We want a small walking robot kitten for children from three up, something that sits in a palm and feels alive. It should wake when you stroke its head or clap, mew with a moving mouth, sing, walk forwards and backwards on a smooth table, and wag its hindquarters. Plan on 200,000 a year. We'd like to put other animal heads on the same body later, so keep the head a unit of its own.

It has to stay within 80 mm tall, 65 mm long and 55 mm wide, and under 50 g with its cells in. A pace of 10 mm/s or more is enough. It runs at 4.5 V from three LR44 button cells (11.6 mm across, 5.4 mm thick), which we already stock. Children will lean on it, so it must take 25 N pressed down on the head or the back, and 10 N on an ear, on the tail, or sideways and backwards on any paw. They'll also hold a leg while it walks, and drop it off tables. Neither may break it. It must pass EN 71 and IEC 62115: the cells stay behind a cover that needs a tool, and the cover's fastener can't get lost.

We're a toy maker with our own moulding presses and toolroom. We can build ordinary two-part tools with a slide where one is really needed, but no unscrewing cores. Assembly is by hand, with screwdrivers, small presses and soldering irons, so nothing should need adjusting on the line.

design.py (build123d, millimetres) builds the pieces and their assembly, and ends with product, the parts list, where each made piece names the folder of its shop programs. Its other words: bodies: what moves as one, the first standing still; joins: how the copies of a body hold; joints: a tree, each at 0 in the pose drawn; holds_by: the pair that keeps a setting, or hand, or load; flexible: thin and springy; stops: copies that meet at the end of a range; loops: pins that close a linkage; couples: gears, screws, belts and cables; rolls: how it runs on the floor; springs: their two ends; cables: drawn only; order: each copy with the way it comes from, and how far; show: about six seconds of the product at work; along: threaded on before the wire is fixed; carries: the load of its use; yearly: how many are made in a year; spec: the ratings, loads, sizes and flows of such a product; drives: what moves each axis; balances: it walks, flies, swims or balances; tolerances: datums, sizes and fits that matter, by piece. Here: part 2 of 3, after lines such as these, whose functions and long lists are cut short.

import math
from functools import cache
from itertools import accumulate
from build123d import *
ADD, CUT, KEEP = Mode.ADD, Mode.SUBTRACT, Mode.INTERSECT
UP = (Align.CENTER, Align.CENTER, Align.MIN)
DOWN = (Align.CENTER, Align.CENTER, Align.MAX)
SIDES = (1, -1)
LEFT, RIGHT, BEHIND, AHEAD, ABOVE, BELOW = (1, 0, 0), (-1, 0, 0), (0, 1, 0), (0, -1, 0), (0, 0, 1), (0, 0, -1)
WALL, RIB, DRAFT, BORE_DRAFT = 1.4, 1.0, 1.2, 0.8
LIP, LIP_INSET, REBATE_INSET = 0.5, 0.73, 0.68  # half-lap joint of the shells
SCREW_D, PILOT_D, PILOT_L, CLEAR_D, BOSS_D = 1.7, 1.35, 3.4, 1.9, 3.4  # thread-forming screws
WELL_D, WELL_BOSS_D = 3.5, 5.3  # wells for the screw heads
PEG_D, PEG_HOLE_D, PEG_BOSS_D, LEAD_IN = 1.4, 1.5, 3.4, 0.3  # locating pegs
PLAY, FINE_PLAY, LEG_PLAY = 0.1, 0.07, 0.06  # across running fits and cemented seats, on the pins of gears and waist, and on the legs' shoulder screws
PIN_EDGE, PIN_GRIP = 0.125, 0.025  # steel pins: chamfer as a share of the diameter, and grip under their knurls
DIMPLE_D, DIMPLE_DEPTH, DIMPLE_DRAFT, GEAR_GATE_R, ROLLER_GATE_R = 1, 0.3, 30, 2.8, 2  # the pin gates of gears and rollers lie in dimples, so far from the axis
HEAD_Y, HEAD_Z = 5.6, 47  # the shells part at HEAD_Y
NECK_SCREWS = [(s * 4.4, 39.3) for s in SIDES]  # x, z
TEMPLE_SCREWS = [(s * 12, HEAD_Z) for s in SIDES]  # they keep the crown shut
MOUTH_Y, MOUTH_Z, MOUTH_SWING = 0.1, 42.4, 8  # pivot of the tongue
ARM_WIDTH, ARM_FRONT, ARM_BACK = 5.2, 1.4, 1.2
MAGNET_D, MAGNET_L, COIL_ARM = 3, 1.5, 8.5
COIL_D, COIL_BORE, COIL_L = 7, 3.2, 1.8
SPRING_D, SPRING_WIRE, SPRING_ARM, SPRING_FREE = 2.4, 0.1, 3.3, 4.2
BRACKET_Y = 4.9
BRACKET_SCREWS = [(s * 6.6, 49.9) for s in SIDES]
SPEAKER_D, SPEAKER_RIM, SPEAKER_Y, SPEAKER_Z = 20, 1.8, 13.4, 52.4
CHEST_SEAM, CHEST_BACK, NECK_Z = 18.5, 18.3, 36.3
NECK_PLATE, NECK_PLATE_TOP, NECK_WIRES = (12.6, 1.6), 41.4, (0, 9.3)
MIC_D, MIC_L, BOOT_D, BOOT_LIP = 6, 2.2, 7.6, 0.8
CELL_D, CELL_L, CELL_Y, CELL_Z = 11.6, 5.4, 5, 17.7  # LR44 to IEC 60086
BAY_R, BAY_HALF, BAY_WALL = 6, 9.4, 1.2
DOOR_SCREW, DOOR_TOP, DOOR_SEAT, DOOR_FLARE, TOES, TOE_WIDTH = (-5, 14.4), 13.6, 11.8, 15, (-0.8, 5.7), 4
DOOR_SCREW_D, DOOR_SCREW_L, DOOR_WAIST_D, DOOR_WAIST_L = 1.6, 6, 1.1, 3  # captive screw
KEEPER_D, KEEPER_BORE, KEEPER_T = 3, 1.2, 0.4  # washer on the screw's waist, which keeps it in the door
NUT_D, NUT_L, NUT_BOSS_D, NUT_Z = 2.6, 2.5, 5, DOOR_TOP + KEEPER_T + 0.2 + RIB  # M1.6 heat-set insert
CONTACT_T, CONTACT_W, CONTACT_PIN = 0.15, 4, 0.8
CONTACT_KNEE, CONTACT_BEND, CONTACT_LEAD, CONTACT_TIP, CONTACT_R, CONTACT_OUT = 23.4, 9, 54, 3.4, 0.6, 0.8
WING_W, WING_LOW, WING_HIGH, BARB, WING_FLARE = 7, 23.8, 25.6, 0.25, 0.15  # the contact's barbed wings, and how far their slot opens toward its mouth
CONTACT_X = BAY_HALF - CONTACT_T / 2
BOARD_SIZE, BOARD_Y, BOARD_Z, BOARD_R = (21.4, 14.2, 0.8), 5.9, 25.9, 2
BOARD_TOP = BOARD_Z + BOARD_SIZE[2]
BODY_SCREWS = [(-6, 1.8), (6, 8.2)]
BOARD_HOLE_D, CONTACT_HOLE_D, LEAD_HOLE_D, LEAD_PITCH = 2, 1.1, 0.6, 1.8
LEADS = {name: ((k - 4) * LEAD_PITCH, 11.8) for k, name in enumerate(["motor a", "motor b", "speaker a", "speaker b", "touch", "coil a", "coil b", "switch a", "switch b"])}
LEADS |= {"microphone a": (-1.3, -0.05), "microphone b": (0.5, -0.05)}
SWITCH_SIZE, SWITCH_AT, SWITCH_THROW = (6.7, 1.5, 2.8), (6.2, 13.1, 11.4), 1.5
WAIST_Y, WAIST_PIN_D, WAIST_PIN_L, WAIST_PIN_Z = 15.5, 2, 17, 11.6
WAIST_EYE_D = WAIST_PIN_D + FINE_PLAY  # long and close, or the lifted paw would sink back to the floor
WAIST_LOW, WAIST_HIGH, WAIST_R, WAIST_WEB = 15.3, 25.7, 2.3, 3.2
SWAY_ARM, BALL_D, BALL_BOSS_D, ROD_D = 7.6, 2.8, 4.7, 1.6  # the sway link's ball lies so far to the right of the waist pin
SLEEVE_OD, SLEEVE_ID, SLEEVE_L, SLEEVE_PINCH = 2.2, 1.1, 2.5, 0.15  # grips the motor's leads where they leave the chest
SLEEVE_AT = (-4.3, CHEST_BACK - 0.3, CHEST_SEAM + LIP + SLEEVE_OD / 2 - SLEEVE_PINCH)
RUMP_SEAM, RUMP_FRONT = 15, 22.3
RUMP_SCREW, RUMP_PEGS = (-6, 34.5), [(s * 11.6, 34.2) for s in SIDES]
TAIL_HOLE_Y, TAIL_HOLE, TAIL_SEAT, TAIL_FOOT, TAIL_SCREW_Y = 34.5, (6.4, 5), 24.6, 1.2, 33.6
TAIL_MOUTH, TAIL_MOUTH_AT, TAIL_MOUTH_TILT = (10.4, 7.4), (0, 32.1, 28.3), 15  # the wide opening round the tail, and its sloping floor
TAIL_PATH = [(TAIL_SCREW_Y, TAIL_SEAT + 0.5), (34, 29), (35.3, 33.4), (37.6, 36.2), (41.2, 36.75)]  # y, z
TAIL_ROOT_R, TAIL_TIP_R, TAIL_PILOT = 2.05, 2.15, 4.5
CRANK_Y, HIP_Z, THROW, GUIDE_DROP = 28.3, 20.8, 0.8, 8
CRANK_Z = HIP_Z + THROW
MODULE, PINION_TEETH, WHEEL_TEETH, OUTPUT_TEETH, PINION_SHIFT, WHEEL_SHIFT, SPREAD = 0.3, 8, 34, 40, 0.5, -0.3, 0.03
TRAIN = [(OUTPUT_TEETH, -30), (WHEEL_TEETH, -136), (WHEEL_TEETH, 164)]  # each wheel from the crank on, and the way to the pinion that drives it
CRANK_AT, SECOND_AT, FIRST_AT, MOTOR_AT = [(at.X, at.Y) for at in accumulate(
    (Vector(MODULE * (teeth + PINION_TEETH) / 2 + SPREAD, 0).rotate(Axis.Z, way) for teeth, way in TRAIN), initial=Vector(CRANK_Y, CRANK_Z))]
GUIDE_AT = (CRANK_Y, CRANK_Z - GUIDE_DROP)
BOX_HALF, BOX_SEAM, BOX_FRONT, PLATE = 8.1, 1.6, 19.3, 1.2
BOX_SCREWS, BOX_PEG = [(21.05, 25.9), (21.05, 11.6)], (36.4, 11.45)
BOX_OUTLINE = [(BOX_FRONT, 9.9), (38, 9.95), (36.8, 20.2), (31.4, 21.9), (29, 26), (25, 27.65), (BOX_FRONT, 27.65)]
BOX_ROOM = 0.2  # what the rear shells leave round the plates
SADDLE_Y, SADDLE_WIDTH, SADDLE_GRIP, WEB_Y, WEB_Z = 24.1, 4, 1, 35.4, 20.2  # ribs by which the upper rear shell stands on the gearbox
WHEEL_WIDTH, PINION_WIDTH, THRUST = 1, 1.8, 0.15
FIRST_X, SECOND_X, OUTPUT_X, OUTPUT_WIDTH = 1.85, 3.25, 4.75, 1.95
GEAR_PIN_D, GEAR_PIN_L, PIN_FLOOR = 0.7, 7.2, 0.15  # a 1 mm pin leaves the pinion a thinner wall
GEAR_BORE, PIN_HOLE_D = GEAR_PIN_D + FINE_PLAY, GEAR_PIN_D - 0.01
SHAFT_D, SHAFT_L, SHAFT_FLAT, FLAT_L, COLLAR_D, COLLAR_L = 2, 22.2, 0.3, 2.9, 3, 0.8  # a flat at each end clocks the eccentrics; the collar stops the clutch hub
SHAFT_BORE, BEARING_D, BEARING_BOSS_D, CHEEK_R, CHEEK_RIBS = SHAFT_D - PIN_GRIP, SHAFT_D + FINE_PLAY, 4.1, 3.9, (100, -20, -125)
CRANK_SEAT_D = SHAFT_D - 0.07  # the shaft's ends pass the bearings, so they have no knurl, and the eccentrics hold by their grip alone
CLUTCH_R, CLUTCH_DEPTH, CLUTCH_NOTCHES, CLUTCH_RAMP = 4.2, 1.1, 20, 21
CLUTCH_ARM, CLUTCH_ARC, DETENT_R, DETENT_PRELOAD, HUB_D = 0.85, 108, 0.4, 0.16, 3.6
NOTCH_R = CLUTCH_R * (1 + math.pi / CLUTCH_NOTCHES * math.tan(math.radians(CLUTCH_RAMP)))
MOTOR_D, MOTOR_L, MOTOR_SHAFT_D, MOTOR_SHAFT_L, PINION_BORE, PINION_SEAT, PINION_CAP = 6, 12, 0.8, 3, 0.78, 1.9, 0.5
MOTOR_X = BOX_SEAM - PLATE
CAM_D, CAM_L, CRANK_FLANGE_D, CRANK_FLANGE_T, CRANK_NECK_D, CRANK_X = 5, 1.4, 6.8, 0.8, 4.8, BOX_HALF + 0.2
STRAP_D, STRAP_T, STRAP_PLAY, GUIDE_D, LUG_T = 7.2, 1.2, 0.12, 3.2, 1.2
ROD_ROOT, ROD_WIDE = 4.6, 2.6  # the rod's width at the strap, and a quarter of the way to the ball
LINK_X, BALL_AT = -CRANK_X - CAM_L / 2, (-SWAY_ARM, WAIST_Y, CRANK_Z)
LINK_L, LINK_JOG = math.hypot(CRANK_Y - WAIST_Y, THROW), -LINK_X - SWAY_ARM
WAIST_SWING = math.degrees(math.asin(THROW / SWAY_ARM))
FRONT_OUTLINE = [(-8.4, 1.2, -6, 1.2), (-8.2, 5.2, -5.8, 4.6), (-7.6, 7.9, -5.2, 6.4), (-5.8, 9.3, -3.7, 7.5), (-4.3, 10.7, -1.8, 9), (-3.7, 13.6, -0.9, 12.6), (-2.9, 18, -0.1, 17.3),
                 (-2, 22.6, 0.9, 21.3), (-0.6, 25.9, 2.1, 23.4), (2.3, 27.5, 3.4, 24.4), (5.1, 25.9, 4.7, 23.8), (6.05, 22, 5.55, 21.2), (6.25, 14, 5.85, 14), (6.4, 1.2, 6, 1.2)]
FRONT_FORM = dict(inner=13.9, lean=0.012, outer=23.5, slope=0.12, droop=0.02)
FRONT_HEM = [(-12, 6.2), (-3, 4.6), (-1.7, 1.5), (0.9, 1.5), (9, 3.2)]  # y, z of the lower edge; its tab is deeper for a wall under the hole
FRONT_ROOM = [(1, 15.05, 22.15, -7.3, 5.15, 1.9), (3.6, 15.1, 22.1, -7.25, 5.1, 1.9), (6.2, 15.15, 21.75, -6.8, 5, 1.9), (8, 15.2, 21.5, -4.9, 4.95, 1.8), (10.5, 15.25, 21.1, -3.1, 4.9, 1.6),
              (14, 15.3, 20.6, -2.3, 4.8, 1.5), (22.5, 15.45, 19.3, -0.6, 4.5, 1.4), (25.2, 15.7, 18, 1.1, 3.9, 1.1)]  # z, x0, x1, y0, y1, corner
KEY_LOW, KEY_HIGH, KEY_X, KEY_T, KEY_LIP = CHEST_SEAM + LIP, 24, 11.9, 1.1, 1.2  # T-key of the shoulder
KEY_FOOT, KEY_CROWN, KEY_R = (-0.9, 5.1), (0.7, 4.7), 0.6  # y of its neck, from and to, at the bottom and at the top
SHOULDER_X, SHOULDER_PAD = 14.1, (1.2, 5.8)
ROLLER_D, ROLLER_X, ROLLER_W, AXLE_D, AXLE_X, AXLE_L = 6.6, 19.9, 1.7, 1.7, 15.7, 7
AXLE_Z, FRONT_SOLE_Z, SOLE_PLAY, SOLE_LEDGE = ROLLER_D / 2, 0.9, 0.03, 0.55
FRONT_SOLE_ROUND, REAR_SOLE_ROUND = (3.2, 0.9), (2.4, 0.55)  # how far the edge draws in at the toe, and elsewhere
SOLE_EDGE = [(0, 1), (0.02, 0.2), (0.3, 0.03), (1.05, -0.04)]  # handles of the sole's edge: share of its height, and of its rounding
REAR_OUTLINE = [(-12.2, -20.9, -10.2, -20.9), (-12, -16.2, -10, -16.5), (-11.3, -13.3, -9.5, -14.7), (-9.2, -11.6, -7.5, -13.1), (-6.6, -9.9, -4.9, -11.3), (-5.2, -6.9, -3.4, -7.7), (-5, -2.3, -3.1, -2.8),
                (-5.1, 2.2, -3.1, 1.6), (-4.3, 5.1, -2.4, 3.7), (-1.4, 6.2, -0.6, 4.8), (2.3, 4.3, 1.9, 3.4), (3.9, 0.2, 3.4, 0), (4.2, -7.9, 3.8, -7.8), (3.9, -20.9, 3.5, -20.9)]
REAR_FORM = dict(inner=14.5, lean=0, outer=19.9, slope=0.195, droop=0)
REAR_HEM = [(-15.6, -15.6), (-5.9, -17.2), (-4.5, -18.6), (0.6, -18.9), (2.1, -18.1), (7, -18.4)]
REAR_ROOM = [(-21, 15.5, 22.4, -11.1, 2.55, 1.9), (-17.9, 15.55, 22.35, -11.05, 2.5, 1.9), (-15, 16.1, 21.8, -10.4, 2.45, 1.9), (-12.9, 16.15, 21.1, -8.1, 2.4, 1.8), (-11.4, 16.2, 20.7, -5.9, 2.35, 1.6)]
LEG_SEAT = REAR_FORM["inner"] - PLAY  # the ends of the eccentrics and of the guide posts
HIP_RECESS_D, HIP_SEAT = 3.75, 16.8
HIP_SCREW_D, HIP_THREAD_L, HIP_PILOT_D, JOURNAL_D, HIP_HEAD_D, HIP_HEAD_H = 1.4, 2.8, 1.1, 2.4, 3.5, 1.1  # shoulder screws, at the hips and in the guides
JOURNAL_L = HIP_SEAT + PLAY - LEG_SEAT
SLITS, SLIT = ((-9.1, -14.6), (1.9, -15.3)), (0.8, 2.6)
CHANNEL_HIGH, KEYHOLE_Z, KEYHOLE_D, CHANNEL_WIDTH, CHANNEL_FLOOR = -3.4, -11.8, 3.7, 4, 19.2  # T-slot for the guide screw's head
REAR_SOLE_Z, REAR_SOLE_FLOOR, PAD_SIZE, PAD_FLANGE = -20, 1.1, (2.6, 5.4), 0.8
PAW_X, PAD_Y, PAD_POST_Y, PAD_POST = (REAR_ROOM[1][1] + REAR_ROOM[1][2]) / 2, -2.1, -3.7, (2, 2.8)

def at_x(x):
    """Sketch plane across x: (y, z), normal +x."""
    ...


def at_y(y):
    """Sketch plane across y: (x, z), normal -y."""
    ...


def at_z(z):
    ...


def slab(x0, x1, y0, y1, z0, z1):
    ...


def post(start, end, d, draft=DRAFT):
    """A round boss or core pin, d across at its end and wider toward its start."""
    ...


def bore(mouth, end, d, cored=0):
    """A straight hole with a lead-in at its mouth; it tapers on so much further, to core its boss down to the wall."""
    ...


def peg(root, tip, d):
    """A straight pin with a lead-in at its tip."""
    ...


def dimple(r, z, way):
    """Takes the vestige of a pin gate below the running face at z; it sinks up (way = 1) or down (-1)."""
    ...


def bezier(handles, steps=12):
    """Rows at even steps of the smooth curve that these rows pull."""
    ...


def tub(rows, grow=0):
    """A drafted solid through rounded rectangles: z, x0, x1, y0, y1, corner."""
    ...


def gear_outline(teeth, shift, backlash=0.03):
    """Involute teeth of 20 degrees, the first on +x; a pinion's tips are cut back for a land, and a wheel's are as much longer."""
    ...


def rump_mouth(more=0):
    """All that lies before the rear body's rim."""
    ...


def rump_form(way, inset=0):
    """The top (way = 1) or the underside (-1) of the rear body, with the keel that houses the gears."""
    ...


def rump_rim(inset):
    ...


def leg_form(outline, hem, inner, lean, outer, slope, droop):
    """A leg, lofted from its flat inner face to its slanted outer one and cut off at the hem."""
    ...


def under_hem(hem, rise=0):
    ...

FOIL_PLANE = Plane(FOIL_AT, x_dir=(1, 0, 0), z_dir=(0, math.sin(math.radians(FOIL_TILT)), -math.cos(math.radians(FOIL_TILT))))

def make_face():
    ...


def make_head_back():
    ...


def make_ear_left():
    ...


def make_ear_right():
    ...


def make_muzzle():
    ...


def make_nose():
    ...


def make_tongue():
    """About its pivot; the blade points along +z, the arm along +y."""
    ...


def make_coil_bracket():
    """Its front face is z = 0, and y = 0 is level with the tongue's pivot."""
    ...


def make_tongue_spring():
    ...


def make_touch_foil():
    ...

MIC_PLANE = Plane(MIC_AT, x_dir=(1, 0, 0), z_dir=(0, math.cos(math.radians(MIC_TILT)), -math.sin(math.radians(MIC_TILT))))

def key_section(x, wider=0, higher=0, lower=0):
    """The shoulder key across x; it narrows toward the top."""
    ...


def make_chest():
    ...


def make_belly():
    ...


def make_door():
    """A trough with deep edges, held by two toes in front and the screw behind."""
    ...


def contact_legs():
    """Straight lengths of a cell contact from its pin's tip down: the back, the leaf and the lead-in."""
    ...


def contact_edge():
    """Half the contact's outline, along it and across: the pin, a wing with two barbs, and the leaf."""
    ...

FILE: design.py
def make_cell_contact():
    """Its back lies on z = 0 and runs along +x from the pin's tip; the leaf rises toward the cells."""
    back, leaf, tip = contact_legs()
    r, edge = CONTACT_R + CONTACT_T / 2, contact_edge() + [(20, CONTACT_W / 2)]
    with BuildPart() as contact:
        with BuildSketch(Plane.XZ):
            with BuildLine():
                run = Line((0, CONTACT_T / 2), (back, CONTACT_T / 2))
                for angle, length in ((CONTACT_BEND, leaf), (-CONTACT_LEAD, tip)):
                    bend = JernArc(run @ 1, run % 1, r, angle)
                    run = Line(bend @ 1, bend @ 1 + (bend % 1) * length)
            trace(line_width=CONTACT_T)
        extrude(amount=WING_W, both=True)
        with BuildSketch():
            Polygon(*[(x, -y) for x, y in edge], *edge[::-1], align=None)
        extrude(amount=5, both=True, mode=KEEP)
    return contact.part


def make_board():
    with BuildPart() as board:
        with BuildSketch():
            with Locations((0, BOARD_Y)):
                RectangleRounded(*BOARD_SIZE[:2], BOARD_R)
            for d, places in ((BOARD_HOLE_D, BODY_SCREWS), (CONTACT_HOLE_D, [(s * CONTACT_X, CELL_Y) for s in SIDES]), (LEAD_HOLE_D, LEADS.values())):
                with Locations(*places):
                    Circle(d / 2, mode=CUT)
        extrude(amount=BOARD_SIZE[2])
    return board.part


def make_microphone_boot():
    with BuildPart() as boot:
        Cylinder(BOOT_D / 2, BOOT_LIP + MIC_L, align=UP)
        with Locations((0, 0, BOOT_LIP + MIC_L)):
            CounterBoreHole(MIC_D / 2 - 0.6, MIC_D / 2 - 0.15, MIC_L)
    return boot.part


def make_pin(d, length):
    with BuildPart() as pin:
        Cylinder(d / 2, length, align=UP)
        chamfer(pin.edges().filter_by(GeomType.CIRCLE), PIN_EDGE * d)
    return pin.part


def make_waist_pin():
    return make_pin(WAIST_PIN_D, WAIST_PIN_L)


# ======== Rear body

def tail_cup(grow=0):
    with BuildPart() as cup:
        with BuildSketch(at_z(TAIL_SEAT - grow)), Locations((0, TAIL_HOLE_Y)):
            SlotOverall(*(v + 2 * grow for v in TAIL_HOLE), rotation=90)
        extrude(amount=9, taper=-1)
    return cup.part


def tail_mouth(grow=0):
    with BuildPart() as mouth:
        with BuildSketch(at_z(TAIL_SEAT + 1)), Locations(TAIL_MOUTH_AT[:2]):
            SlotOverall(*(v + 2 * grow for v in TAIL_MOUTH))
        extrude(amount=8, taper=-1)
        split(bisect_by=Plane(TAIL_MOUTH_AT).rotated((-TAIL_MOUTH_TILT, 0, 0)).offset(-grow))
    return mouth.part


def seam_notch(at, r):
    """A round-ended notch through both flanks, open toward the rear body's seam."""
    mouth = RUMP_SEAM - at[1] + math.copysign(2, RUMP_SEAM - at[1])
    with BuildPart() as notch:
        with BuildSketch(at_x(0)), Locations(at):
            Circle(r)
            Polygon(*[(r, 0), (r + 0.1, mouth), (-r - 0.1, mouth), (-r, 0)][::1 if mouth > 0 else -1], align=None)
        extrude(amount=20, both=True)
    return notch.part


def crank_slots(grow=0):
    return seam_notch(CRANK_AT, CRANK_NECK_D / 2 + 0.2 + grow)


def guide_notches(grow=0):
    return seam_notch(GUIDE_AT, GUIDE_D / 2 + 0.06 + grow)


def guide_caps(grow=0):
    return post((-20, *GUIDE_AT), (20, *GUIDE_AT), GUIDE_D + 0.15 + 2 * grow, 0)


def gear_relief(x, at):
    return post((x - 0.8, *at), (x + WHEEL_WIDTH + 0.8, *at), MODULE * WHEEL_TEETH + 1.2, 0)


def plate_room(x0, x1):
    """The room that a gearbox plate needs behind the crank."""
    with BuildPart() as room:
        with BuildSketch(at_x(x0)):
            add(box_plate())
            offset(amount=BOX_ROOM)
        extrude(amount=x1 - x0)
        split(bisect_by=Plane((0, CRANK_Y, 0), z_dir=BEHIND))
    return room.part


def gearbox_seats():
    """Two ribs that stand on the right plate's edge and lead a hand's load past the gears: a web under the tail, and a saddle that also centres the shell between the legs."""
    x, top, half = BOX_SEAM - PLATE / 2, BOX_OUTLINE[-1][1], (PLATE + PLAY) / 2
    with BuildPart() as seats:
        with BuildSketch(at_z(WEB_Z)), Locations((x, WEB_Y)):
            Rectangle(RIB, 7, align=(Align.CENTER, Align.MIN))
        extrude(amount=TAIL_SEAT - RIB / 2 - WEB_Z, taper=-BORE_DRAFT)
        extrude(at_x(x) * box_plate(), PLATE, both=True, mode=CUT)
        with BuildSketch(at_z(top - SADDLE_GRIP)), Locations((x, SADDLE_Y)):
            Rectangle(SADDLE_WIDTH, RIB)
        extrude(amount=4, taper=-BORE_DRAFT)
        with BuildSketch(at_y(SADDLE_Y)), Locations((x, top)):
            flank = [(half + LEAD_IN, -SADDLE_GRIP), (half, LEAD_IN - SADDLE_GRIP), (half, 0)]
            Polygon(*flank, *[(-across, up) for across, up in flank[::-1]], align=None)
        extrude(amount=RIB, both=True, mode=CUT)
    return seats.solids()


def make_rump_top():
    lug_top = RUMP_SEAM + LUG_T / 2
    with BuildPart() as inside:
        add([tail_cup(RIB + 0.1), tail_mouth(RIB - 0.1)])
        add(plate_room(-TAIL_HOLE[1] / 2, TAIL_HOLE[1] / 2), mode=CUT)  # the cup's front edge clears the right plate
        add(gearbox_seats())
        add(post((*RUMP_SCREW, 31), (*RUMP_SCREW, lug_top), BOSS_D))
        for x, y in RUMP_PEGS:
            add(post((x, y, 31), (x, y, RUMP_SEAM + LIP + 0.1), PEG_BOSS_D, BORE_DRAFT))
        add(rump_form(1, WALL / 2), mode=KEEP)
    with BuildPart() as top:
        add(rump_form(1))
        extrude(rump_rim(REBATE_INSET), LIP + 0.1, dir=(0, 0, 1), mode=CUT)
        add(rump_form(1, WALL), mode=CUT)
        add(rump_mouth(), mode=CUT)
        add(inside.part)
        add([tail_cup(), tail_mouth()], mode=CUT)
        add(post((0, TAIL_SCREW_Y, TAIL_SEAT + 1), (0, TAIL_SCREW_Y, TAIL_SEAT - 2), CLEAR_D, 0), mode=CUT)
        add([crank_slots(), guide_caps()], mode=CUT)
        add(bore((*RUMP_SCREW, lug_top), (*RUMP_SCREW, lug_top + PILOT_L), PILOT_D, 4.4), mode=CUT)
        for x, y in RUMP_PEGS:
            add(bore((x, y, RUMP_SEAM + LIP + 0.1), (x, y, RUMP_SEAM + 3.4), PEG_HOLE_D), mode=CUT)
    return top.part


def rump_well(grow=0):
    return post((*RUMP_SCREW, 0), (*RUMP_SCREW, RUMP_SEAM - LUG_T / 2 - RIB + grow), WELL_D + 2 * grow)


def make_rump_bottom():
    with BuildPart() as inside:
        add(post((*RUMP_SCREW, 5), (*RUMP_SCREW, RUMP_SEAM - LUG_T / 2), WELL_BOSS_D))
        for x, y in RUMP_PEGS:
            add(post((x, y, 5), (x, y, RUMP_SEAM + LIP), PEG_BOSS_D - 0.5, BORE_DRAFT))
        add(rump_form(-1, WALL / 2 + 0.1), mode=KEEP)
    with BuildPart() as bottom:
        add(rump_form(-1))
        extrude(rump_rim(LIP_INSET), LIP, dir=(0, 0, 1))
        add(rump_form(-1, WALL), mode=CUT)
        add(rump_mouth(), mode=CUT)
        add(inside.part)
        add(rump_well(), mode=CUT)
        add(gear_relief(FIRST_X, FIRST_AT), mode=CUT)
        add(plate_room(BOX_HALF - PLATE - BOX_ROOM, BOX_HALF + BOX_ROOM), mode=CUT)  # the floor clears the left plate's corner
        add(post((*RUMP_SCREW, 12), (*RUMP_SCREW, RUMP_SEAM), CLEAR_D, 0), mode=CUT)
        add(guide_notches(), mode=CUT)  # they carry the gearbox by its guide pins
        for x, y in RUMP_PEGS:
            add(peg((x, y, RUMP_SEAM), (x, y, RUMP_SEAM + 2.8), PEG_D))
    return bottom.part


def make_tail():
    path = Edge.make_spline([Vector(0, y, z) for y, z in TAIL_PATH], tangents=[Vector(0, 0.05, 1), Vector(0, 1, 0)])
    ring = lambda centre, way, r: Face(Wire.make_circle(r, Plane(centre, x_dir=(1, 0, 0), z_dir=way)))
    rings = [ring(path @ (k / 12), path % (k / 12), TAIL_ROOT_R + (TAIL_TIP_R - TAIL_ROOT_R) * k / 12) for k in range(13)]
    rings += [ring(path @ 1 + Vector(0, TAIL_TIP_R * math.sin(math.radians(a)), 0), (0, 1, 0), TAIL_TIP_R * math.cos(math.radians(a))) for a in (24, 46, 66, 82)]
    with BuildPart() as tail:
        loft(rings)
        with BuildSketch(at_z(TAIL_SEAT)), Locations((0, TAIL_HOLE_Y)):  # foot
            SlotOverall(*(v - 0.15 for v in TAIL_HOLE), rotation=90)
        extrude(amount=TAIL_FOOT)
        add(bore((0, TAIL_SCREW_Y, TAIL_SEAT), (0, TAIL_SCREW_Y, TAIL_SEAT + TAIL_PILOT), PILOT_D), mode=CUT)
    return tail.part


# ======== Drive

def box_plate():
    with BuildSketch() as plate:
        Polygon(*BOX_OUTLINE, align=None)
        fillet(plate.vertices(), 1.5)
    return plate.sketch


def thrust_post(at, away_from, x0, x1):
    """Half a boss beside a gear's pin, on the side that the next wheel leaves free."""
    with BuildPart() as half:
        with BuildSketch(at_x(x0)), Locations(Location((*at, 0), math.degrees(math.atan2(at[1] - away_from[1], at[0] - away_from[0])))):
            Circle(1.7)
            Rectangle(2, 4, align=(Align.MAX, Align.CENTER), mode=CUT)
        extrude(amount=x1 - x0)
    return half.part


def guide_post(s, root):
    """A guide post from the plate at root to the leg, and the pilot for its screw."""
    end = (s * LEG_SEAT, *GUIDE_AT)
    return post((root, *GUIDE_AT), end, GUIDE_D, BORE_DRAFT), bore(end, (s * (LEG_SEAT - PILOT_L), *GUIDE_AT), HIP_PILOT_D)


def make_gearbox_right():
    back, end = BOX_SEAM - PLATE, PLAY - BOX_HALF
    guide, pilot = guide_post(-1, back)
    with BuildPart() as box:
        with BuildSketch(at_x(back)):
            add(box_plate())
        extrude(amount=PLATE)
        add([post((back, *MOTOR_AT), (end, *MOTOR_AT), MOTOR_D + 2.15, BORE_DRAFT), post((back, *CRANK_AT), (end, *CRANK_AT), BEARING_BOSS_D, BORE_DRAFT), guide])
        with BuildSketch(at_x(back)), Locations(*[Location((*CRANK_AT, 0), way) for way in CHEEK_RIBS]):  # ribs, whose ends keep the sway link on its cam
            Rectangle(CHEEK_R + 0.1, RIB + 0.15, align=(Align.MIN, Align.CENTER))
        extrude(amount=end - back, taper=BORE_DRAFT)
        for at in (FIRST_AT, SECOND_AT):
            add(post((back, *at), (back - 0.8, *at), 2.6, 0))
        add(thrust_post(SECOND_AT, FIRST_AT, BOX_SEAM, SECOND_X - THRUST - 0.05))
        with BuildSketch(at_z(WAIST_LOW)), Locations((0, WAIST_Y)):  # tongue of the waist
            Circle(WAIST_R)
            Rectangle(WAIST_WEB, BOX_FRONT + 0.1 - WAIST_Y, align=(Align.CENTER, Align.MIN))
        extrude(amount=WAIST_HIGH - WAIST_LOW)
        add(slab(-WAIST_WEB / 2, BOX_SEAM, BOX_FRONT, BOX_FRONT + 1.4, WAIST_LOW, BOX_SCREWS[0][1] - WELL_D / 2 - 0.2))
        add(bore((0, WAIST_Y, WAIST_LOW), (0, WAIST_Y, WAIST_HIGH), WAIST_EYE_D), mode=CUT)
        with BuildSketch(at_x(back)), Locations((RUMP_SCREW[1], RUMP_SEAM)):  # forked lug, clamped between the rear shells
            Rectangle(4.6, LUG_T + 0.16)
        extrude(amount=RUMP_SCREW[0] - 2 - back, taper=BORE_DRAFT)
        with BuildSketch(at_z(RUMP_SEAM)), Locations((RUMP_SCREW[0] - 2, RUMP_SCREW[1])):
            SlotCenterToCenter(4, CLEAR_D)
        extrude(amount=1, both=True, mode=CUT)
        add(post((end - 1, *MOTOR_AT), (MOTOR_X, *MOTOR_AT), MOTOR_D + 0.05, BORE_DRAFT), mode=CUT)  # seat for a 6 x 12 motor
        way = Vector(*BOX_SCREWS[1]) - Vector(*MOTOR_AT)
        with BuildSketch(at_x(back)), Locations(Location((*MOTOR_AT, 0), math.degrees(math.atan2(way.Y, way.X)))):  # the seat is slit for the lower screw's head and its driver
            Rectangle(way.length, WELL_D - 0.2, align=(Align.MIN, Align.CENTER))
        extrude(amount=end - back - 1, taper=-BORE_DRAFT, mode=CUT)
        add(post((MOTOR_X, *MOTOR_AT), (BOX_SEAM, *MOTOR_AT), MODULE * PINION_TEETH + 1.2, 0), mode=CUT)  # its pinion passes here
        add(post((BOX_SEAM, *CRANK_AT), (end + 2.5, *CRANK_AT), BEARING_D + 0.05, BORE_DRAFT), mode=CUT)
        add([post((0, *CRANK_AT), (end, *CRANK_AT), BEARING_D, 0), pilot], mode=CUT)
        for at in (FIRST_AT, SECOND_AT):
            add([post((SECOND_X, *at), (BOX_SEAM, *at), PIN_HOLE_D + LEAD_IN, 0), bore((BOX_SEAM, *at), (back + PIN_FLOOR, *at), PIN_HOLE_D)], mode=CUT)
        for d, at in ((CLEAR_D, BOX_SCREWS[0]), (CLEAR_D, BOX_SCREWS[1]), (PEG_D + FINE_PLAY, BOX_PEG)):
            add(bore((BOX_SEAM, *at), (back, *at), d), mode=CUT)
    return box.part


def make_gearbox_left():
    floor = BOX_HALF - PLATE
    guide, pilot = guide_post(1, BOX_HALF)
    with BuildPart() as box:
        with BuildSketch(at_x(floor)):
            add(box_plate())
        extrude(amount=PLATE)
        with BuildSketch(at_x(floor)), Locations((BOX_FRONT + PLATE / 2 + 0.2, (BOX_SCREWS[0][1] + BOX_SCREWS[1][1]) / 2)):  # front wall
            Rectangle(PLATE + 0.1, BOX_SCREWS[0][1] - BOX_SCREWS[1][1])
        extrude(amount=BOX_SEAM - floor, taper=BORE_DRAFT)
        for at in BOX_SCREWS:
            add(post((floor, *at), (BOX_SEAM, *at), BOSS_D - 0.2, BORE_DRAFT))
            add(bore((BOX_SEAM, *at), (BOX_SEAM + 4.7, *at), PILOT_D), mode=CUT)
        add(post((floor, *BOX_PEG), (BOX_SEAM, *BOX_PEG), 2, BORE_DRAFT))
        add([peg((BOX_SEAM, *BOX_PEG), (BOX_SEAM - PLATE - LEAD_IN, *BOX_PEG), PEG_D), guide])
        for at, x in ((FIRST_AT, FIRST_X), (SECOND_AT, SECOND_X)):
            add(thrust_post(at, CRANK_AT, x + WHEEL_WIDTH + PINION_WIDTH + PLAY, floor))
            add(post((BOX_HALF, *at), (BOX_HALF + 0.6, *at), 2.6, 0))
            add([post((FIRST_X, *at), (floor, *at), PIN_HOLE_D + LEAD_IN, 0), bore((floor, *at), (BOX_HALF - PIN_FLOOR, *at), PIN_HOLE_D)], mode=CUT)
        add([bore((floor, *CRANK_AT), (BOX_HALF, *CRANK_AT), BEARING_D), pilot], mode=CUT)
    return box.part


def make_motor_pinion():
    """Its blind bore stops on the end of the motor's shaft."""
    with BuildPart() as pinion:
        extrude(gear_outline(PINION_TEETH, PINION_SHIFT), PINION_SEAT + PINION_CAP)
        add(bore((0, 0, 0), (0, 0, PINION_SEAT), PINION_BORE), mode=CUT)
    return pinion.part


def make_compound_gear():
    with BuildPart() as gear:
        extrude(gear_outline(WHEEL_TEETH, WHEEL_SHIFT), WHEEL_WIDTH)
        extrude(gear_outline(PINION_TEETH, PINION_SHIFT), WHEEL_WIDTH + PINION_WIDTH)
        Cylinder(0.9, THRUST, align=DOWN)
        add([bore((0, 0, -THRUST), (0, 0, WHEEL_WIDTH + PINION_WIDTH), GEAR_BORE), dimple(GEAR_GATE_R, 0, 1)], mode=CUT)
    return gear.part


def make_output_wheel():
    with BuildPart() as wheel:
        extrude(gear_outline(OUTPUT_TEETH, WHEEL_SHIFT), OUTPUT_WIDTH)
        with BuildSketch():  # notched drum of the slip clutch
            Polygon(*[Vector(CLUTCH_R if k % 2 else NOTCH_R, 0).rotate(Axis.Z, k * 180 / CLUTCH_NOTCHES) for k in range(2 * CLUTCH_NOTCHES)], align=None)
        extrude(amount=CLUTCH_DEPTH, mode=CUT)
        Hole((HUB_D + PLAY / 2) / 2)
        add(dimple(GEAR_GATE_R, OUTPUT_WIDTH, -1), mode=CUT)
    return wheel.part


def make_clutch_hub():
    """Two sprung arms, one leading and one trailing, so that it slips at the same 5 to 6 mN m either way, and at 4 when greased."""
    arm_r = CLUTCH_R - PLAY - CLUTCH_ARM / 2
    detent_r = NOTCH_R - DETENT_R / math.cos(math.radians(CLUTCH_RAMP)) + DETENT_PRELOAD
    with BuildPart() as hub:
        with BuildSketch():
            SlotArc(Edge.make_circle(arm_r, start_angle=-CLUTCH_ARC, end_angle=CLUTCH_ARC), CLUTCH_ARM)
            with Locations(*[Rot(Z=s * CLUTCH_ARC) * Pos((arm_r + detent_r) / 2, 0) for s in SIDES]):
                SlotCenterToCenter(detent_r - arm_r, 2 * DETENT_R - 0.02)
            Rectangle(arm_r, 1.1, align=(Align.MIN, Align.CENTER))
        extrude(amount=CLUTCH_DEPTH - 0.04)
        add(peg((0, 0, 0), (0, 0, OUTPUT_WIDTH + 0.1), HUB_D))
        add(bore((0, 0, 0), (0, 0, OUTPUT_WIDTH + 1), SHAFT_BORE), mode=CUT)
    return hub.part


def make_eccentric():
    """Cam and hip screw stand off toward +x, and the flat of its seat is toward +y: turned end for end on the shaft, its twin stands half a turn from it."""
    length, seat = LEG_SEAT - CRANK_X, SHAFT_L / 2 - CRANK_X
    with BuildPart() as socket:
        add(bore((0, 0, 0), (0, 0, seat), CRANK_SEAT_D))
        flat = CRANK_SEAT_D / 2 - SHAFT_FLAT
        with BuildSketch(at_x(0)):
            Polygon((flat + 2 * LEAD_IN, 0), (2, 0), (2, seat), (flat, seat), (flat, 2 * LEAD_IN), align=None)
        extrude(amount=2, both=True, mode=CUT)
    with BuildPart() as eccentric:
        add(peg((THROW, 0, CAM_L), (THROW, 0, 0), CAM_D))
        with Locations((0, 0, CAM_L)):  # the flange runs true with the shaft, clear of the shell
            Cylinder(CRANK_FLANGE_D / 2, CRANK_FLANGE_T, align=UP)
        add(post((0, 0, CAM_L + CRANK_FLANGE_T), (0, 0, length), CRANK_NECK_D - 0.1))
        add([bore((THROW, 0, length), (THROW, 0, seat), HIP_PILOT_D), socket.part], mode=CUT)
    return eccentric.part


def make_sway_link():
    """About the middle of its strap, which rides on the right eccentric's cam; the rod runs toward -x and ends in a ball."""
    ball = Vector(-LINK_L, 0, LINK_JOG)
    with BuildPart() as link:
        with BuildSketch(Plane.YZ.offset(-CAM_D / 2)):
            Ellipse(ROD_ROOT / 2, STRAP_T / 2 - 0.02)
        for along, wide in ((0.25, ROD_WIDE), (1, ROD_D + 0.04)):
            with BuildSketch(Plane.YZ.offset(-CAM_D / 2 * (1 - along) + ball.X * along)), Locations((0, ball.Z * along)):
                Ellipse(wide / 2, ROD_D / 2)
        loft(ruled=True)
        Cylinder(STRAP_D / 2, STRAP_T)
        with Locations(ball):
            Sphere(BALL_D / 2)
        Hole((CAM_D + STRAP_PLAY) / 2)
    return link.part


def make_gear_pin():
    return make_pin(GEAR_PIN_D, GEAR_PIN_L)


def make_crank_shaft():
    with BuildPart() as shaft:
        add(make_pin(SHAFT_D, SHAFT_L))
        with Locations((0, 0, SHAFT_L / 2 + OUTPUT_X)):
            Cylinder(COLLAR_D / 2, COLLAR_L, align=DOWN)
        with Locations(*[(SHAFT_D / 2, 0, z) for z in (0, SHAFT_L)]):
            Box(2 * SHAFT_FLAT, SHAFT_D, 2 * FLAT_L, mode=CUT)
    return shaft.part


# ======== Legs

def key_coring(start):
    y, z = sum(KEY_CROWN + KEY_FOOT) / 4, (KEY_LOW + KEY_HIGH) / 2
    return post((start, y, z), (SHOULDER_X + 0.4, y, z), 1.8)


@cache
def make_front_leg_left():
    with BuildPart() as leg:
        add(leg_form(FRONT_OUTLINE, FRONT_HEM, **FRONT_FORM))
        extrude(key_section(KEY_X), 2.9, dir=LEFT)  # T-key that slides up into the chest
        extrude(key_section(KEY_X, KEY_LIP), KEY_T, dir=RIGHT)
        add([tub(FRONT_ROOM), key_coring(KEY_X - KEY_T)], mode=CUT)
        add(post((10, 0, AXLE_Z), (26, 0, AXLE_Z), AXLE_D + PLAY, 0), mode=CUT)
    return leg.part


def make_front_leg_right():
    with BuildPart() as leg:
        add(make_front_leg_left())
        mirror(about=Plane.YZ, mode=Mode.REPLACE)
    return leg.part

def sole_form(room, hem, bottom, toe, side):
    """A rounded sole with a ledge for the leg's hem, and a plug that fills the paw's room up to its third row."""
    (_, x0, x1, y0, y1, corner), top = room[1], room[2][0]
    with BuildPart() as sole:
        for rise, back in bezier(SOLE_EDGE, 8):
            inset = side * back - SOLE_LEDGE
            front, heel = y0 + toe * back - SOLE_LEDGE, y1 - inset
            with BuildSketch(at_z(bottom + (top - bottom) * rise)), Locations(((x0 + x1) / 2, (front + heel) / 2)):
                RectangleRounded(x1 - x0 - 2 * inset, heel - front, corner + 0.2 - 0.8 * back)
        loft()
        add(under_hem(hem, -SOLE_PLAY) + tub(room[:3], -SOLE_PLAY), mode=KEEP)
    return sole.part


def front_coring(grow=0):
    top = FRONT_ROOM[2][0]
    with BuildPart() as coring:
        with BuildSketch(at_z(top)):
            for y, length in ((-3.9, 3.6), (3, 2.1)):
                with Locations((17.4, y)):
                    RectangleRounded(2.6 + 2 * grow, length + 2 * grow, 1 + grow)
        extrude(amount=FRONT_SOLE_Z + 2.2 - grow - top, taper=1)
    return coring.part


def axle_seat():
    """With a lead-in from the roller's notch, and a shoulder that the axle stops on"""
    return bore((ROLLER_X - 0.1, 0, AXLE_Z), (AXLE_X, 0, AXLE_Z), AXLE_D - PIN_GRIP) + post((ROLLER_X - 1, 0, AXLE_Z), (12, 0, AXLE_Z), AXLE_D - 0.7, 0)


@cache
def make_front_sole_left():
    _, x0, x1, y0, _, _ = FRONT_ROOM[1]
    with BuildPart() as sole:
        add(sole_form(FRONT_ROOM, FRONT_HEM, FRONT_SOLE_Z, *FRONT_SOLE_ROUND))
        with Locations(((x0 + x1) / 2, y0 + 1, FRONT_SOLE_Z - 3.9)):  # groove between the toes
            Cylinder(5, 20, rotation=(70, 0, 0), mode=CUT)
        add(front_coring(), mode=CUT)
        with BuildSketch(at_z(FRONT_HEM[2][1])), Locations((ROLLER_X + 2.85, 0)):  # notch for the roller
            Rectangle(6, ROLLER_D + 0.5)
        extrude(amount=5, both=True, taper=-DRAFT, mode=CUT)
        add(axle_seat(), mode=CUT)
    return sole.part


def make_front_sole_right():
    with BuildPart() as sole:
        add(make_front_sole_left())
        mirror(about=Plane.YZ, mode=Mode.REPLACE)
    return sole.part


def make_roller():
    with BuildPart() as roller:
        Cylinder(ROLLER_D / 2, ROLLER_W, align=UP)
        fillet(roller.edges().filter_by(GeomType.CIRCLE), 0.4)
        for mouth in (0, ROLLER_W):
            add(bore((0, 0, mouth), (0, 0, ROLLER_W / 2), AXLE_D + 0.2), mode=CUT)
        add(dimple(ROLLER_GATE_R, ROLLER_W, -1), mode=CUT)
    return roller.part


def make_roller_axle():
    return make_pin(AXLE_D, AXLE_L)


def rear_channels(grow=0):
    """The guide slot with its keyhole, and the coring over the hip."""
    inner = REAR_FORM["inner"]
    with BuildPart() as channels:
        with BuildSketch(at_x(inner - 1)):
            with Locations((0, (KEYHOLE_Z + CHANNEL_HIGH - 1) / 2)):
                SlotOverall(CHANNEL_HIGH - 1 - KEYHOLE_Z + 2 * grow, JOURNAL_D + LEG_PLAY + 2 * grow, rotation=90)
            with Locations((0, KEYHOLE_Z)):
                Circle(KEYHOLE_D / 2 + grow)
        extrude(amount=HIP_SEAT + 1.1 - inner)
        with BuildSketch(at_x(inner - 1)), Locations((-1.3, 3.7)):
            SlotOverall(3.6 + 2 * grow, 1.4 + 2 * grow)
        extrude(amount=HIP_SEAT + 2 + grow - inner, taper=BORE_DRAFT)
    return channels.part


def head_channel(grow=0):
    """Behind the guide slot, open to the paw. The guide screw's head runs here and holds the leg against a sideways pull."""
    half = CHANNEL_WIDTH / 2
    return tub([(KEYHOLE_Z - 2.5, HIP_SEAT - 0.05, CHANNEL_FLOOR + 0.8, -half - 0.15, half + 0.15, 0.3), (CHANNEL_HIGH, HIP_SEAT + 0.05, CHANNEL_FLOOR - 0.4, -half, half, 0.3)], grow)


def rear_room():
    """The paw's room, less the post that holds the pad down."""
    with BuildPart() as holder:
        with BuildSketch(at_z(REAR_SOLE_Z + REAR_SOLE_FLOOR + PAD_FLANGE)), Locations((PAW_X - 0.2, PAD_POST_Y)):
            RectangleRounded(*PAD_POST, 0.6)
        extrude(amount=8, taper=-BORE_DRAFT)
    return tub(REAR_ROOM) - holder.part + head_channel()


@cache
def make_rear_leg_left():
    with BuildPart() as leg:
        add(leg_form(REAR_OUTLINE, REAR_HEM, **REAR_FORM))
        add([rear_room(), rear_channels()], mode=CUT)
        add(post((24, 0, 0), (HIP_SEAT, 0, 0), HIP_RECESS_D), mode=CUT)
        add(bore((REAR_FORM["inner"], 0, 0), (24, 0, 0), JOURNAL_D + LEG_PLAY), mode=CUT)
        with BuildSketch(at_x(20.5)), Locations(*SLITS):  # slits at the paw's corners
            Rectangle(*SLIT)
        extrude(amount=5, mode=CUT)
    return leg.part


def make_rear_leg_right():
    with BuildPart() as leg:
        add(make_rear_leg_left())
        mirror(about=Plane.YZ, mode=Mode.REPLACE)
    return leg.part


def rear_coring(grow=0):
    top, x0, x1, y0, y1, _ = REAR_ROOM[2]
    with BuildPart() as coring:
        with BuildSketch(at_z(top)), Locations((0, (y0 + y1) / 2)):
            RectangleRounded(x1 - x0 - 2 * (RIB - grow), y1 - y0 - 2 * (RIB - grow), 0.8 + grow)
        extrude(amount=REAR_SOLE_Z + REAR_SOLE_FLOOR - grow - top, taper=1)
    return coring.part


def make_rear_sole():
    """One piece for both paws, about the middle of the paw's width."""
    room = [(z, x0 - PAW_X, x1 - PAW_X, *rest) for z, x0, x1, *rest in REAR_ROOM]
    with BuildPart() as sole:
        add(sole_form(room, REAR_HEM, REAR_SOLE_Z, *REAR_SOLE_ROUND))
        add(rear_coring(), mode=CUT)
        with BuildSketch(at_z(REAR_SOLE_Z)), Locations((0, PAD_Y)):
            RectangleRounded(PAD_SIZE[0] + 0.1, PAD_SIZE[1] + 0.1, 0.85)
        extrude(amount=REAR_SOLE_FLOOR + 0.5, mode=CUT)
    return sole.part


def make_grip_pad():
    """Its tread is an arc about the hip, so that the leg rolls on it."""
    floor = REAR_SOLE_Z + REAR_SOLE_FLOOR
    with BuildPart() as pad:
        with BuildSketch(at_z(floor)), Locations((0, PAD_Y)):
            RectangleRounded(*PAD_SIZE, 0.8)
        extrude(amount=-3)
        Cylinder(HIP_Z, 10, rotation=(0, 90, 0), mode=KEEP)
        with BuildSketch(at_z(floor)), Locations((0, PAD_Y)):
            RectangleRounded(PAD_SIZE[0] + 0.9, PAD_SIZE[1] + 1.2, 1.1)
        extrude(amount=PAD_FLANGE)
    return pad.part


# ======== Bought parts

def make_screw(length, d=SCREW_D, head_d=3.2, head_h=1.4, point=1.3):
    with BuildPart() as screw:
        with BuildSketch(Plane.XZ) as side:
            Polygon((0, -length), (0.15 if point > 1 else d / 2 - point, -length), (d / 2, point - length), (d / 2, 0), (head_d / 2, 0), (head_d / 2, head_h), (0, head_h), align=None)
            fillet(side.vertices().group_by(Axis.Y)[-1].sort_by(Axis.X)[-1], 0.55)
        revolve(axis=Axis.Z)
        with BuildSketch(at_z(head_h)):  # cross recess
            Rectangle(1.7, 0.4)
            Rectangle(0.4, 1.7)
        extrude(amount=-0.7, mode=CUT)
    return screw.part


def make_hip_screw():
    with BuildPart() as screw:
        add(make_screw(JOURNAL_L + HIP_THREAD_L, HIP_SCREW_D, HIP_HEAD_D, HIP_HEAD_H, 0.3))
        Cylinder(JOURNAL_D / 2, JOURNAL_L, align=DOWN)
    return screw.part


def make_door_screw():
    with BuildPart() as screw:
        add(make_screw(DOOR_SCREW_L, DOOR_SCREW_D, 3.2, 1.3, 0.2))
        Cylinder(DOOR_SCREW_D, DOOR_WAIST_L, align=DOWN, mode=CUT)
        Cylinder(DOOR_WAIST_D / 2, DOOR_WAIST_L, align=DOWN)
    return screw.part


def make_insert():
    with BuildPart() as insert:
        Cylinder(NUT_D / 2, NUT_L, align=DOWN)
        Hole(DOOR_SCREW_D / 2)
    return insert.part


def make_disc(d, length, bore=0):
    with BuildPart() as disc:
        Cylinder(d / 2, length, align=UP)
        if bore:
            Hole(bore / 2)
    return disc.part


def make_cell():
    with BuildPart() as cell:
        Cylinder(CELL_D / 2, CELL_L - 0.4, align=UP)
        fillet(cell.edges().filter_by(GeomType.CIRCLE), 0.4)
        Cylinder(CELL_D / 2 - 1.3, CELL_L, align=UP)
    return cell.part


def make_speaker():
    with BuildPart() as speaker:
        Cylinder(SPEAKER_D / 2, SPEAKER_RIM, align=UP)
        Cylinder(5, SPEAKER_RIM + 1.7, align=UP)
        Cylinder(SPEAKER_D / 2 - 1.2, 0.5, align=UP, mode=CUT)
    return speaker.part


def make_motor():
    with BuildPart() as motor:
        Cylinder(MOTOR_D / 2, MOTOR_L, align=DOWN)
        Cylinder(MOTOR_SHAFT_D / 2 + 0.02, 4, align=DOWN, mode=CUT)
    return motor.part


def make_switch():
    with BuildPart() as switch:
        Box(*SWITCH_SIZE, align=UP)
        Box(SWITCH_THROW + 1.3, 0.9, 1.2, align=UP, mode=CUT)
        with Locations((0, 0, SWITCH_SIZE[2])), GridLocations(1.5, 0, 3, 1):
            Box(0.5, 0.2, 1, align=UP)
    return switch.part


def make_switch_knob():
    with BuildPart() as knob, Locations((0, 0, -2)):
        Box(1.3, 0.8, 3.15, align=UP)
    return knob.part


# ======== Places

def on_shaft(x, at, turn=0):
    return at_x(x) * Location((*at, 0), turn)


def meshing(wheel_turn, stage):
    """How far a pinion is turned, to mesh with the wheel of that stage."""
    teeth, line = stage
    return line + 180 + 180 / PINION_TEETH - (wheel_turn - line) * teeth / PINION_TEETH


def pointing(at, way):
    """For a screw whose head faces this way, or a piece whose z does."""
    return Plane(at, z_dir=way).location


_, SECOND_TURN, FIRST_TURN, ROTOR_TURN = accumulate(TRAIN, meshing, initial=0)
HIPS = {s: Pos(0, CRANK_Y, CRANK_Z - s * THROW) for s in SIDES}
CRANKS = {s: Plane((s * CRANK_X, *CRANK_AT), x_dir=(0, 0, -s), z_dir=(s, 0, 0)).location for s in SIDES}
CONTACTS = {s: Plane((s * BAY_HALF, CELL_Y, BOARD_TOP + CONTACT_OUT), x_dir=(0, 0, -1), z_dir=(-s, 0, 0)).location for s in SIDES}
mouth = lambda y, up=0: at_y(y) * Pos(0, MOUTH_Z + up)

if __name__ == "__main__":
    short_screw, long_screw, hip_screw = make_screw(5), make_screw(6), make_hip_screw()
    gear, gear_pin, eccentric, cell, contact = make_compound_gear(), make_gear_pin(), make_eccentric(), make_cell(), make_cell_contact()
    roller, axle, rear_sole, pad = make_roller(), make_roller_axle(), make_rear_sole(), make_grip_pad()
    assembly = Compound(children=[
        Location() * make_belly(),  # Belly-1
        Location() * make_chest(),  # Chest-1
        Location() * make_door(),  # Battery door-1
        pointing((*DOOR_SCREW, DOOR_SEAT), BELOW) * make_door_screw(),  # Door screw-1
        Pos(*DOOR_SCREW, DOOR_TOP) * make_disc(KEEPER_D, KEEPER_T, KEEPER_BORE),  # Retaining washer-1
        Pos(*DOOR_SCREW, NUT_Z + NUT_L) * make_insert(),  # Door nut-1
        *[on_shaft((1.5 - k) * CELL_L, (CELL_Y, CELL_Z)) * Rot(180, 0, 0) * cell for k in range(3)],  # Cell
        *[CONTACTS[s] * contact for s in SIDES],  # Cell contact
        Pos(0, 0, BOARD_Z) * make_board(),  # Board-1
        Pos(SWITCH_AT) * make_switch(),  # Switch-1
        Pos(SWITCH_AT) * Pos(SWITCH_THROW / 2, 0, 0) * make_switch_knob(),  # Switch knob-1
        MIC_PLANE.location * make_microphone_boot(),  # Microphone boot-1
        MIC_PLANE.offset(BOOT_LIP).location * make_disc(MIC_D, MIC_L),  # Microphone-1
        pointing(SLEEVE_AT, (0, -1, 0)) * make_disc(SLEEVE_OD, SLEEVE_L, SLEEVE_ID),  # Lead sleeve-1
        Pos(0, WAIST_Y, WAIST_PIN_Z) * make_waist_pin(),  # Waist pin-1
        Location() * make_face(),  # Face-1
        Location() * make_head_back(),  # Head back-1
        Location() * make_ear_left(),  # Ear left-1
        Location() * make_ear_right(),  # Ear right-1
        Location() * make_muzzle(),  # Muzzle-1
        Location() * make_nose(),  # Nose-1
        mouth(MOUTH_Y) * make_tongue(),  # Tongue-1
        mouth(MOUTH_Y + ARM_BACK, COIL_ARM) * make_disc(MAGNET_D, MAGNET_L),  # Mouth magnet-1
        mouth(BRACKET_Y) * make_coil_bracket(),  # Coil bracket-1
        mouth(BRACKET_Y, COIL_ARM) * make_disc(COIL_D, COIL_L, COIL_BORE),  # Mouth coil-1
        mouth(BRACKET_Y, SPRING_ARM) * make_tongue_spring(),  # Tongue spring-1
        at_y(SPEAKER_Y) * Pos(0, SPEAKER_Z) * make_speaker(),  # Speaker-1
        FOIL_PLANE.location * make_touch_foil(),  # Touch foil-1
        Location() * make_front_leg_left(),  # Front leg left-1
        Location() * make_front_leg_right(),  # Front leg right-1
        Location() * make_front_sole_left(),  # Front sole left-1
        Location() * make_front_sole_right(),  # Front sole right-1
        *[pointing((s * ROLLER_X, 0, AXLE_Z), (s, 0, 0)) * roller for s in SIDES],  # Roller
        *[pointing((s * AXLE_X, 0, AXLE_Z), (s, 0, 0)) * axle for s in SIDES],  # Roller axle
        Location() * make_rump_top(),  # Rump top-1
        Location() * make_rump_bottom(),  # Rump bottom-1
        Location() * make_tail(),  # Tail-1
        Location() * make_gearbox_right(),  # Gearbox right-1
        Location() * make_gearbox_left(),  # Gearbox left-1
        on_shaft(MOTOR_X, MOTOR_AT) * make_motor(),  # Motor-1
        on_shaft(MOTOR_X - 4, MOTOR_AT) * make_disc(MOTOR_SHAFT_D, 4 + MOTOR_SHAFT_L),  # Motor shaft-1
        on_shaft(MOTOR_X + MOTOR_SHAFT_L - PINION_SEAT, MOTOR_AT, ROTOR_TURN) * make_motor_pinion(),  # Motor pinion-1
        on_shaft(FIRST_X, FIRST_AT, FIRST_TURN) * gear,  # Compound gear-1
        on_shaft(SECOND_X, SECOND_AT, SECOND_TURN) * gear,  # Compound gear-2
        *[on_shaft(BOX_SEAM - PLATE + PIN_FLOOR, at) * gear_pin for at in (FIRST_AT, SECOND_AT)],  # Gear pin
        on_shaft(OUTPUT_X, CRANK_AT) * make_output_wheel(),  # Output wheel-1
        on_shaft(OUTPUT_X, CRANK_AT) * make_clutch_hub(),  # Clutch hub-1
        on_shaft(-SHAFT_L / 2, CRANK_AT) * make_crank_shaft(),  # Crank shaft-1
        *[CRANKS[s] * eccentric for s in SIDES],  # Eccentric
        on_shaft(LINK_X, (CRANK_Y, CRANK_Z + THROW), math.degrees(math.asin(THROW / LINK_L))) * make_sway_link(),  # Sway link-1
        HIPS[1] * make_rear_leg_left(),  # Rear leg left-1
        HIPS[-1] * make_rear_leg_right(),  # Rear leg right-1
        *[HIPS[s] * Pos(s * PAW_X, 0, 0) * rear_sole for s in SIDES],  # Rear sole
        *[HIPS[s] * Pos(s * PAW_X, 0, 0) * pad for s in SIDES],  # Grip pad
        *[pointing((s * (HIP_SEAT + PLAY), CRANK_Y, z), (s, 0, 0)) * hip_screw for s in SIDES for z in (CRANK_Z - s * THROW, GUIDE_AT[1])],  # Hip screw
        *[pointing((x, BRACKET_Y + WALL, z), (0, 1, 0)) * short_screw for x, z in BRACKET_SCREWS],  # Short screw
        *[pointing((BOX_SEAM - PLATE, *at), (-1, 0, 0)) * short_screw for at in BOX_SCREWS],  # Short screw
        pointing((0, TAIL_SCREW_Y, TAIL_SEAT - RIB - 0.1), (0, 0, -1)) * short_screw,  # Short screw-5
        *[pointing((x, HEAD_Y + RIB, z), (0, 1, 0)) * short_screw for x, z in TEMPLE_SCREWS],  # Short screw
        *[pointing((x, HEAD_Y + NECK_PLATE[1] / 2 + RIB, z), (0, 1, 0)) * long_screw for x, z in NECK_SCREWS],  # Long screw
        *[pointing((x, y, BOARD_Z - RIB), (0, 0, -1)) * long_screw for x, y in BODY_SCREWS],  # Long screw
        pointing((*RUMP_SCREW, RUMP_SEAM - LUG_T / 2 - RIB), (0, 0, -1)) * long_screw,  # Long screw-5
    ])


# ======== Product

def moulded(folder, finish="#58595b plastic", material="ABS", **more):
    return {"folder": folder, "material": material, "finish": finish, **more}


def acetal(folder, finish="white plastic", **more):
    return moulded(folder, finish, "acetal (POM)", **more)


def headed(folder, material="cold-heading steel C10C", finish="nickel"):
    return {"folder": folder, "material": material, "finish": finish}


def put(copies, way=None, travel=10, **more):
    return {"put": copies if isinstance(copies, list) else [copies], **({"from": list(way), "travel": travel} if way else {}), **more}


def group(name, *steps):
    return {"group": name, "steps": list(steps)}


def hinge(name, on, at, axis, **more):
    return {"name": name, "type": "hinge", "on": on, "moves": name, "at": list(at), "axis": list(axis), **more}


def lead(name, colour, start, *way):
    """A wire from its pad on the board: body, point and heading."""
    pad = ("front", (*LEADS[name], BOARD_TOP if start == ABOVE else BOARD_Z), start)
    return {"d": LEAD_D, "finish": f"{colour} plastic", "through": [[body, list(at), list(heading)] for body, at, heading in (pad, *way)]}


def walk(start, end, seconds, **more):
    """The crank from one angle to another in eighths of a turn, so many seconds to a turn, with the way that the planted paw makes."""
    way = 45 if end > start else -45
    made = lambda crank: STEP * (round(crank / 180) + math.sin(math.radians(crank - 180 * round(crank / 180))) / 2)
    return [{"move": {"crank": crank, "roll": made(crank), **more}, "seconds": seconds / 8, "steady": True} for crank in range(start + way, end + way, way)]


def neck(angle):
    """A head lead at this angle in its bundle: coiled over the board, so that the chest can be lifted off on it, and up through the neck."""
    dx, dy = 0.75 * math.cos(math.radians(angle)), 0.75 * math.sin(math.radians(angle))
    turns = [(Vector(SLACK_R + dy, 0, SLACK_Z + SLACK_PITCH * k / 4 + dx).rotate(Axis.Z, 180 + 90 * k), Vector(0, 1, 0.1).rotate(Axis.Z, 180 + 90 * k)) for k in range(7)]
    return [*[("front", at + (0, SLACK_Y, 0), way) for at, way in turns], *[("front", (NECK_WIRES[0] + dx, NECK_WIRES[1] + dy, z), ABOVE) for z in (NECK_Z - 0.9, NECK_Z + 3)]]


PAIRS = [(1, "left", 1), (-1, "right", 2)]  # sign of x, side, number of the copy
LEAD_D, SLACK_R, SLACK_Y, SLACK_Z, SLACK_PITCH = 0.5, 3.1, 6, 29.7, 1.7
# One step, before play: the paw's own stroke, and the hip's as the rear body takes its share of the waist's swing (the chest takes the rest, on its rollers)
STEP = 2 * THROW * (HIP_Z / GUIDE_DROP - 1) + 2 * PAW_X * math.radians(WAIST_SWING) * WAIST_Y / CRANK_Y
MOTOR = "coreless motor 6 x 12 with a knurled 0.8 shaft, 3 to 4.5 V, 0.05 mN m at 12000 rpm and 40 mA"
SWITCH = "slide switch SPDT 6.7 x 1.5 x 2.8, 0.3 A 6 V"

product = {
    "name": "Walking robot kitten",
    "yearly": 200000,
    "pieces": {
        **{name: moulded(name.lower().replace(" ", "_")) for name in [
            "Belly", "Chest", "Battery door", "Face", "Head back", "Ear left", "Ear right", "Muzzle", "Coil bracket", "Rump top", "Rump bottom", "Tail",
            "Front leg left", "Front leg right", "Front sole left", "Front sole right", "Rear leg left", "Rear leg right", "Rear sole"]},
        "Nose": moulded("nose", "#2a2725 plastic"),
        "Tongue": moulded("tongue", "#c63a85 plastic"),
        "Gearbox right": moulded("gearbox_right", "black plastic", "PA6"),
        "Gearbox left": moulded("gearbox_left", "black plastic", "PA6"),
        "Motor pinion": acetal("motor_pinion"),
        "Compound gear": acetal("compound_gear"),
        "Output wheel": acetal("output_wheel"),
        "Clutch hub": acetal("clutch_hub", flexible=True),
        "Eccentric": acetal("eccentric", "black plastic"),
        "Sway link": acetal("sway_link", "black plastic"),
        "Roller": acetal("roller", "#58595b plastic"),
        "Grip pad": moulded("grip_pad", "dark grey rubber", "TPE"),
        "Microphone boot": moulded("microphone_boot", "black rubber", "TPE"),
        "Waist pin": headed("waist_pin"),
        "Roller axle": headed("roller_axle"),
        "Gear pin": headed("gear_pin"),
        "Crank shaft": headed("crank_shaft", "stainless steel 304", "stainless steel"),
        "Cell contact": {"folder": "cell_contact", "material": "stainless spring steel 301", "finish": "nickel", "flexible": True},
        "Touch foil": {"folder": "touch_foil", "material": "copper", "finish": "copper"},
        "Tongue spring": {"folder": "tongue_spring", "material": "stainless steel 304", "finish": "stainless steel"},
        "Board": {"folder": "board", "material": "FR4", "finish": "green plastic"},
        "Cell": {"bought": "LR44 alkaline button cell 1.5 V", "material": "steel", "finish": "nickel", "grams": 1.95},
        "Motor": {"bought": MOTOR, "material": "steel", "finish": "nickel", "grams": 1.45},
        "Motor shaft": {"bought": MOTOR, "material": "steel", "finish": "steel", "grams": 0.025},
        "Switch": {"bought": SWITCH, "material": "steel", "finish": "nickel", "grams": 0.12},
        "Switch knob": {"bought": SWITCH, "material": "PA6", "finish": "black plastic", "grams": 0.02},
        "Speaker": {"bought": "film speaker 20 mm, 32 ohm 0.25 W, magnetically shielded", "material": "steel", "finish": "black plastic", "grams": 2.3},
        "Microphone": {"bought": "electret microphone 6 x 2.2, 4.5 V 0.5 mA", "material": "aluminium", "finish": "aluminium", "grams": 0.2},
        "Mouth coil": {"bought": "air-core coil 7 x 1.8, 1000 turns, 220 ohm 4.5 V", "material": "copper", "finish": "copper", "grams": 0.3},
        "Lead sleeve": {"bought": "silicone cable sleeve 2.2 x 1.1, 2.5 long", "material": "silicone", "finish": "black rubber"},
        "Mouth magnet": {"bought": "MAGNET 3x1.5"},
        "Door screw": {"bought": "captive pan-head screw M1.6 x 6, waisted to 1.1", "material": "steel", "finish": "nickel", "grams": 0.12,
                       "threads": [{"male": True, "d": DOOR_SCREW_D, "pitch": 0.35, "from": [0, 0, -DOOR_WAIST_L], "to": [0, 0, -DOOR_SCREW_L]}]},
        "Retaining washer": {"bought": "nylon retaining washer for M1.6, 3 x 1.2 x 0.4", "material": "PA6", "finish": "white plastic", "flexible": True},
        "Door nut": {"bought": "INSERT M1.6x2.5"},
        "Short screw": {"bought": "TAPPING 1.7x5"},
        "Long screw": {"bought": "TAPPING 1.7x6"},
        "Hip screw": {"bought": "thread-forming shoulder screw 1.4 x 2.8, shoulder 2.4 x 2.5, with a 3.5 wafer head", "material": "steel", "finish": "blackened steel", "grams": 0.18,
                      "threads": [{"male": True, "d": HIP_SCREW_D, "pitch": -0.45, "from": [0, 0, -JOURNAL_L], "to": [0, 0, -JOURNAL_L - HIP_THREAD_L]}]},
    },
    "bodies": {
        "front": ["Belly-1"],
        "waist": ["Rump top-1", "Rump bottom-1", "Tail-1", "Gearbox right-1", "Gearbox left-1", "Motor-1", "Gear pin-1", "Gear pin-2", "Short screw-3", "Short screw-4", "Short screw-5", "Long screw-5", "Hip screw-2", "Hip screw-4"],
        "crank": ["Crank shaft-1", "Clutch hub-1", "Output wheel-1", "Eccentric-1", "Eccentric-2", "Hip screw-1", "Hip screw-3"],
        "sway link": ["Sway link-1"],
        "second gear": ["Compound gear-2"],
        "first gear": ["Compound gear-1"],
        "rotor": ["Motor shaft-1", "Motor pinion-1"],
        **{f"{side} hip": [f"Rear leg {side}-1", f"Rear sole-{k}", f"Grip pad-{k}"] for s, side, k in PAIRS},
        **{f"{side} roller": [f"Roller-{k}"] for s, side, k in PAIRS},
        "mouth": ["Tongue-1", "Mouth magnet-1"],
        "switch": ["Switch knob-1"],
    },
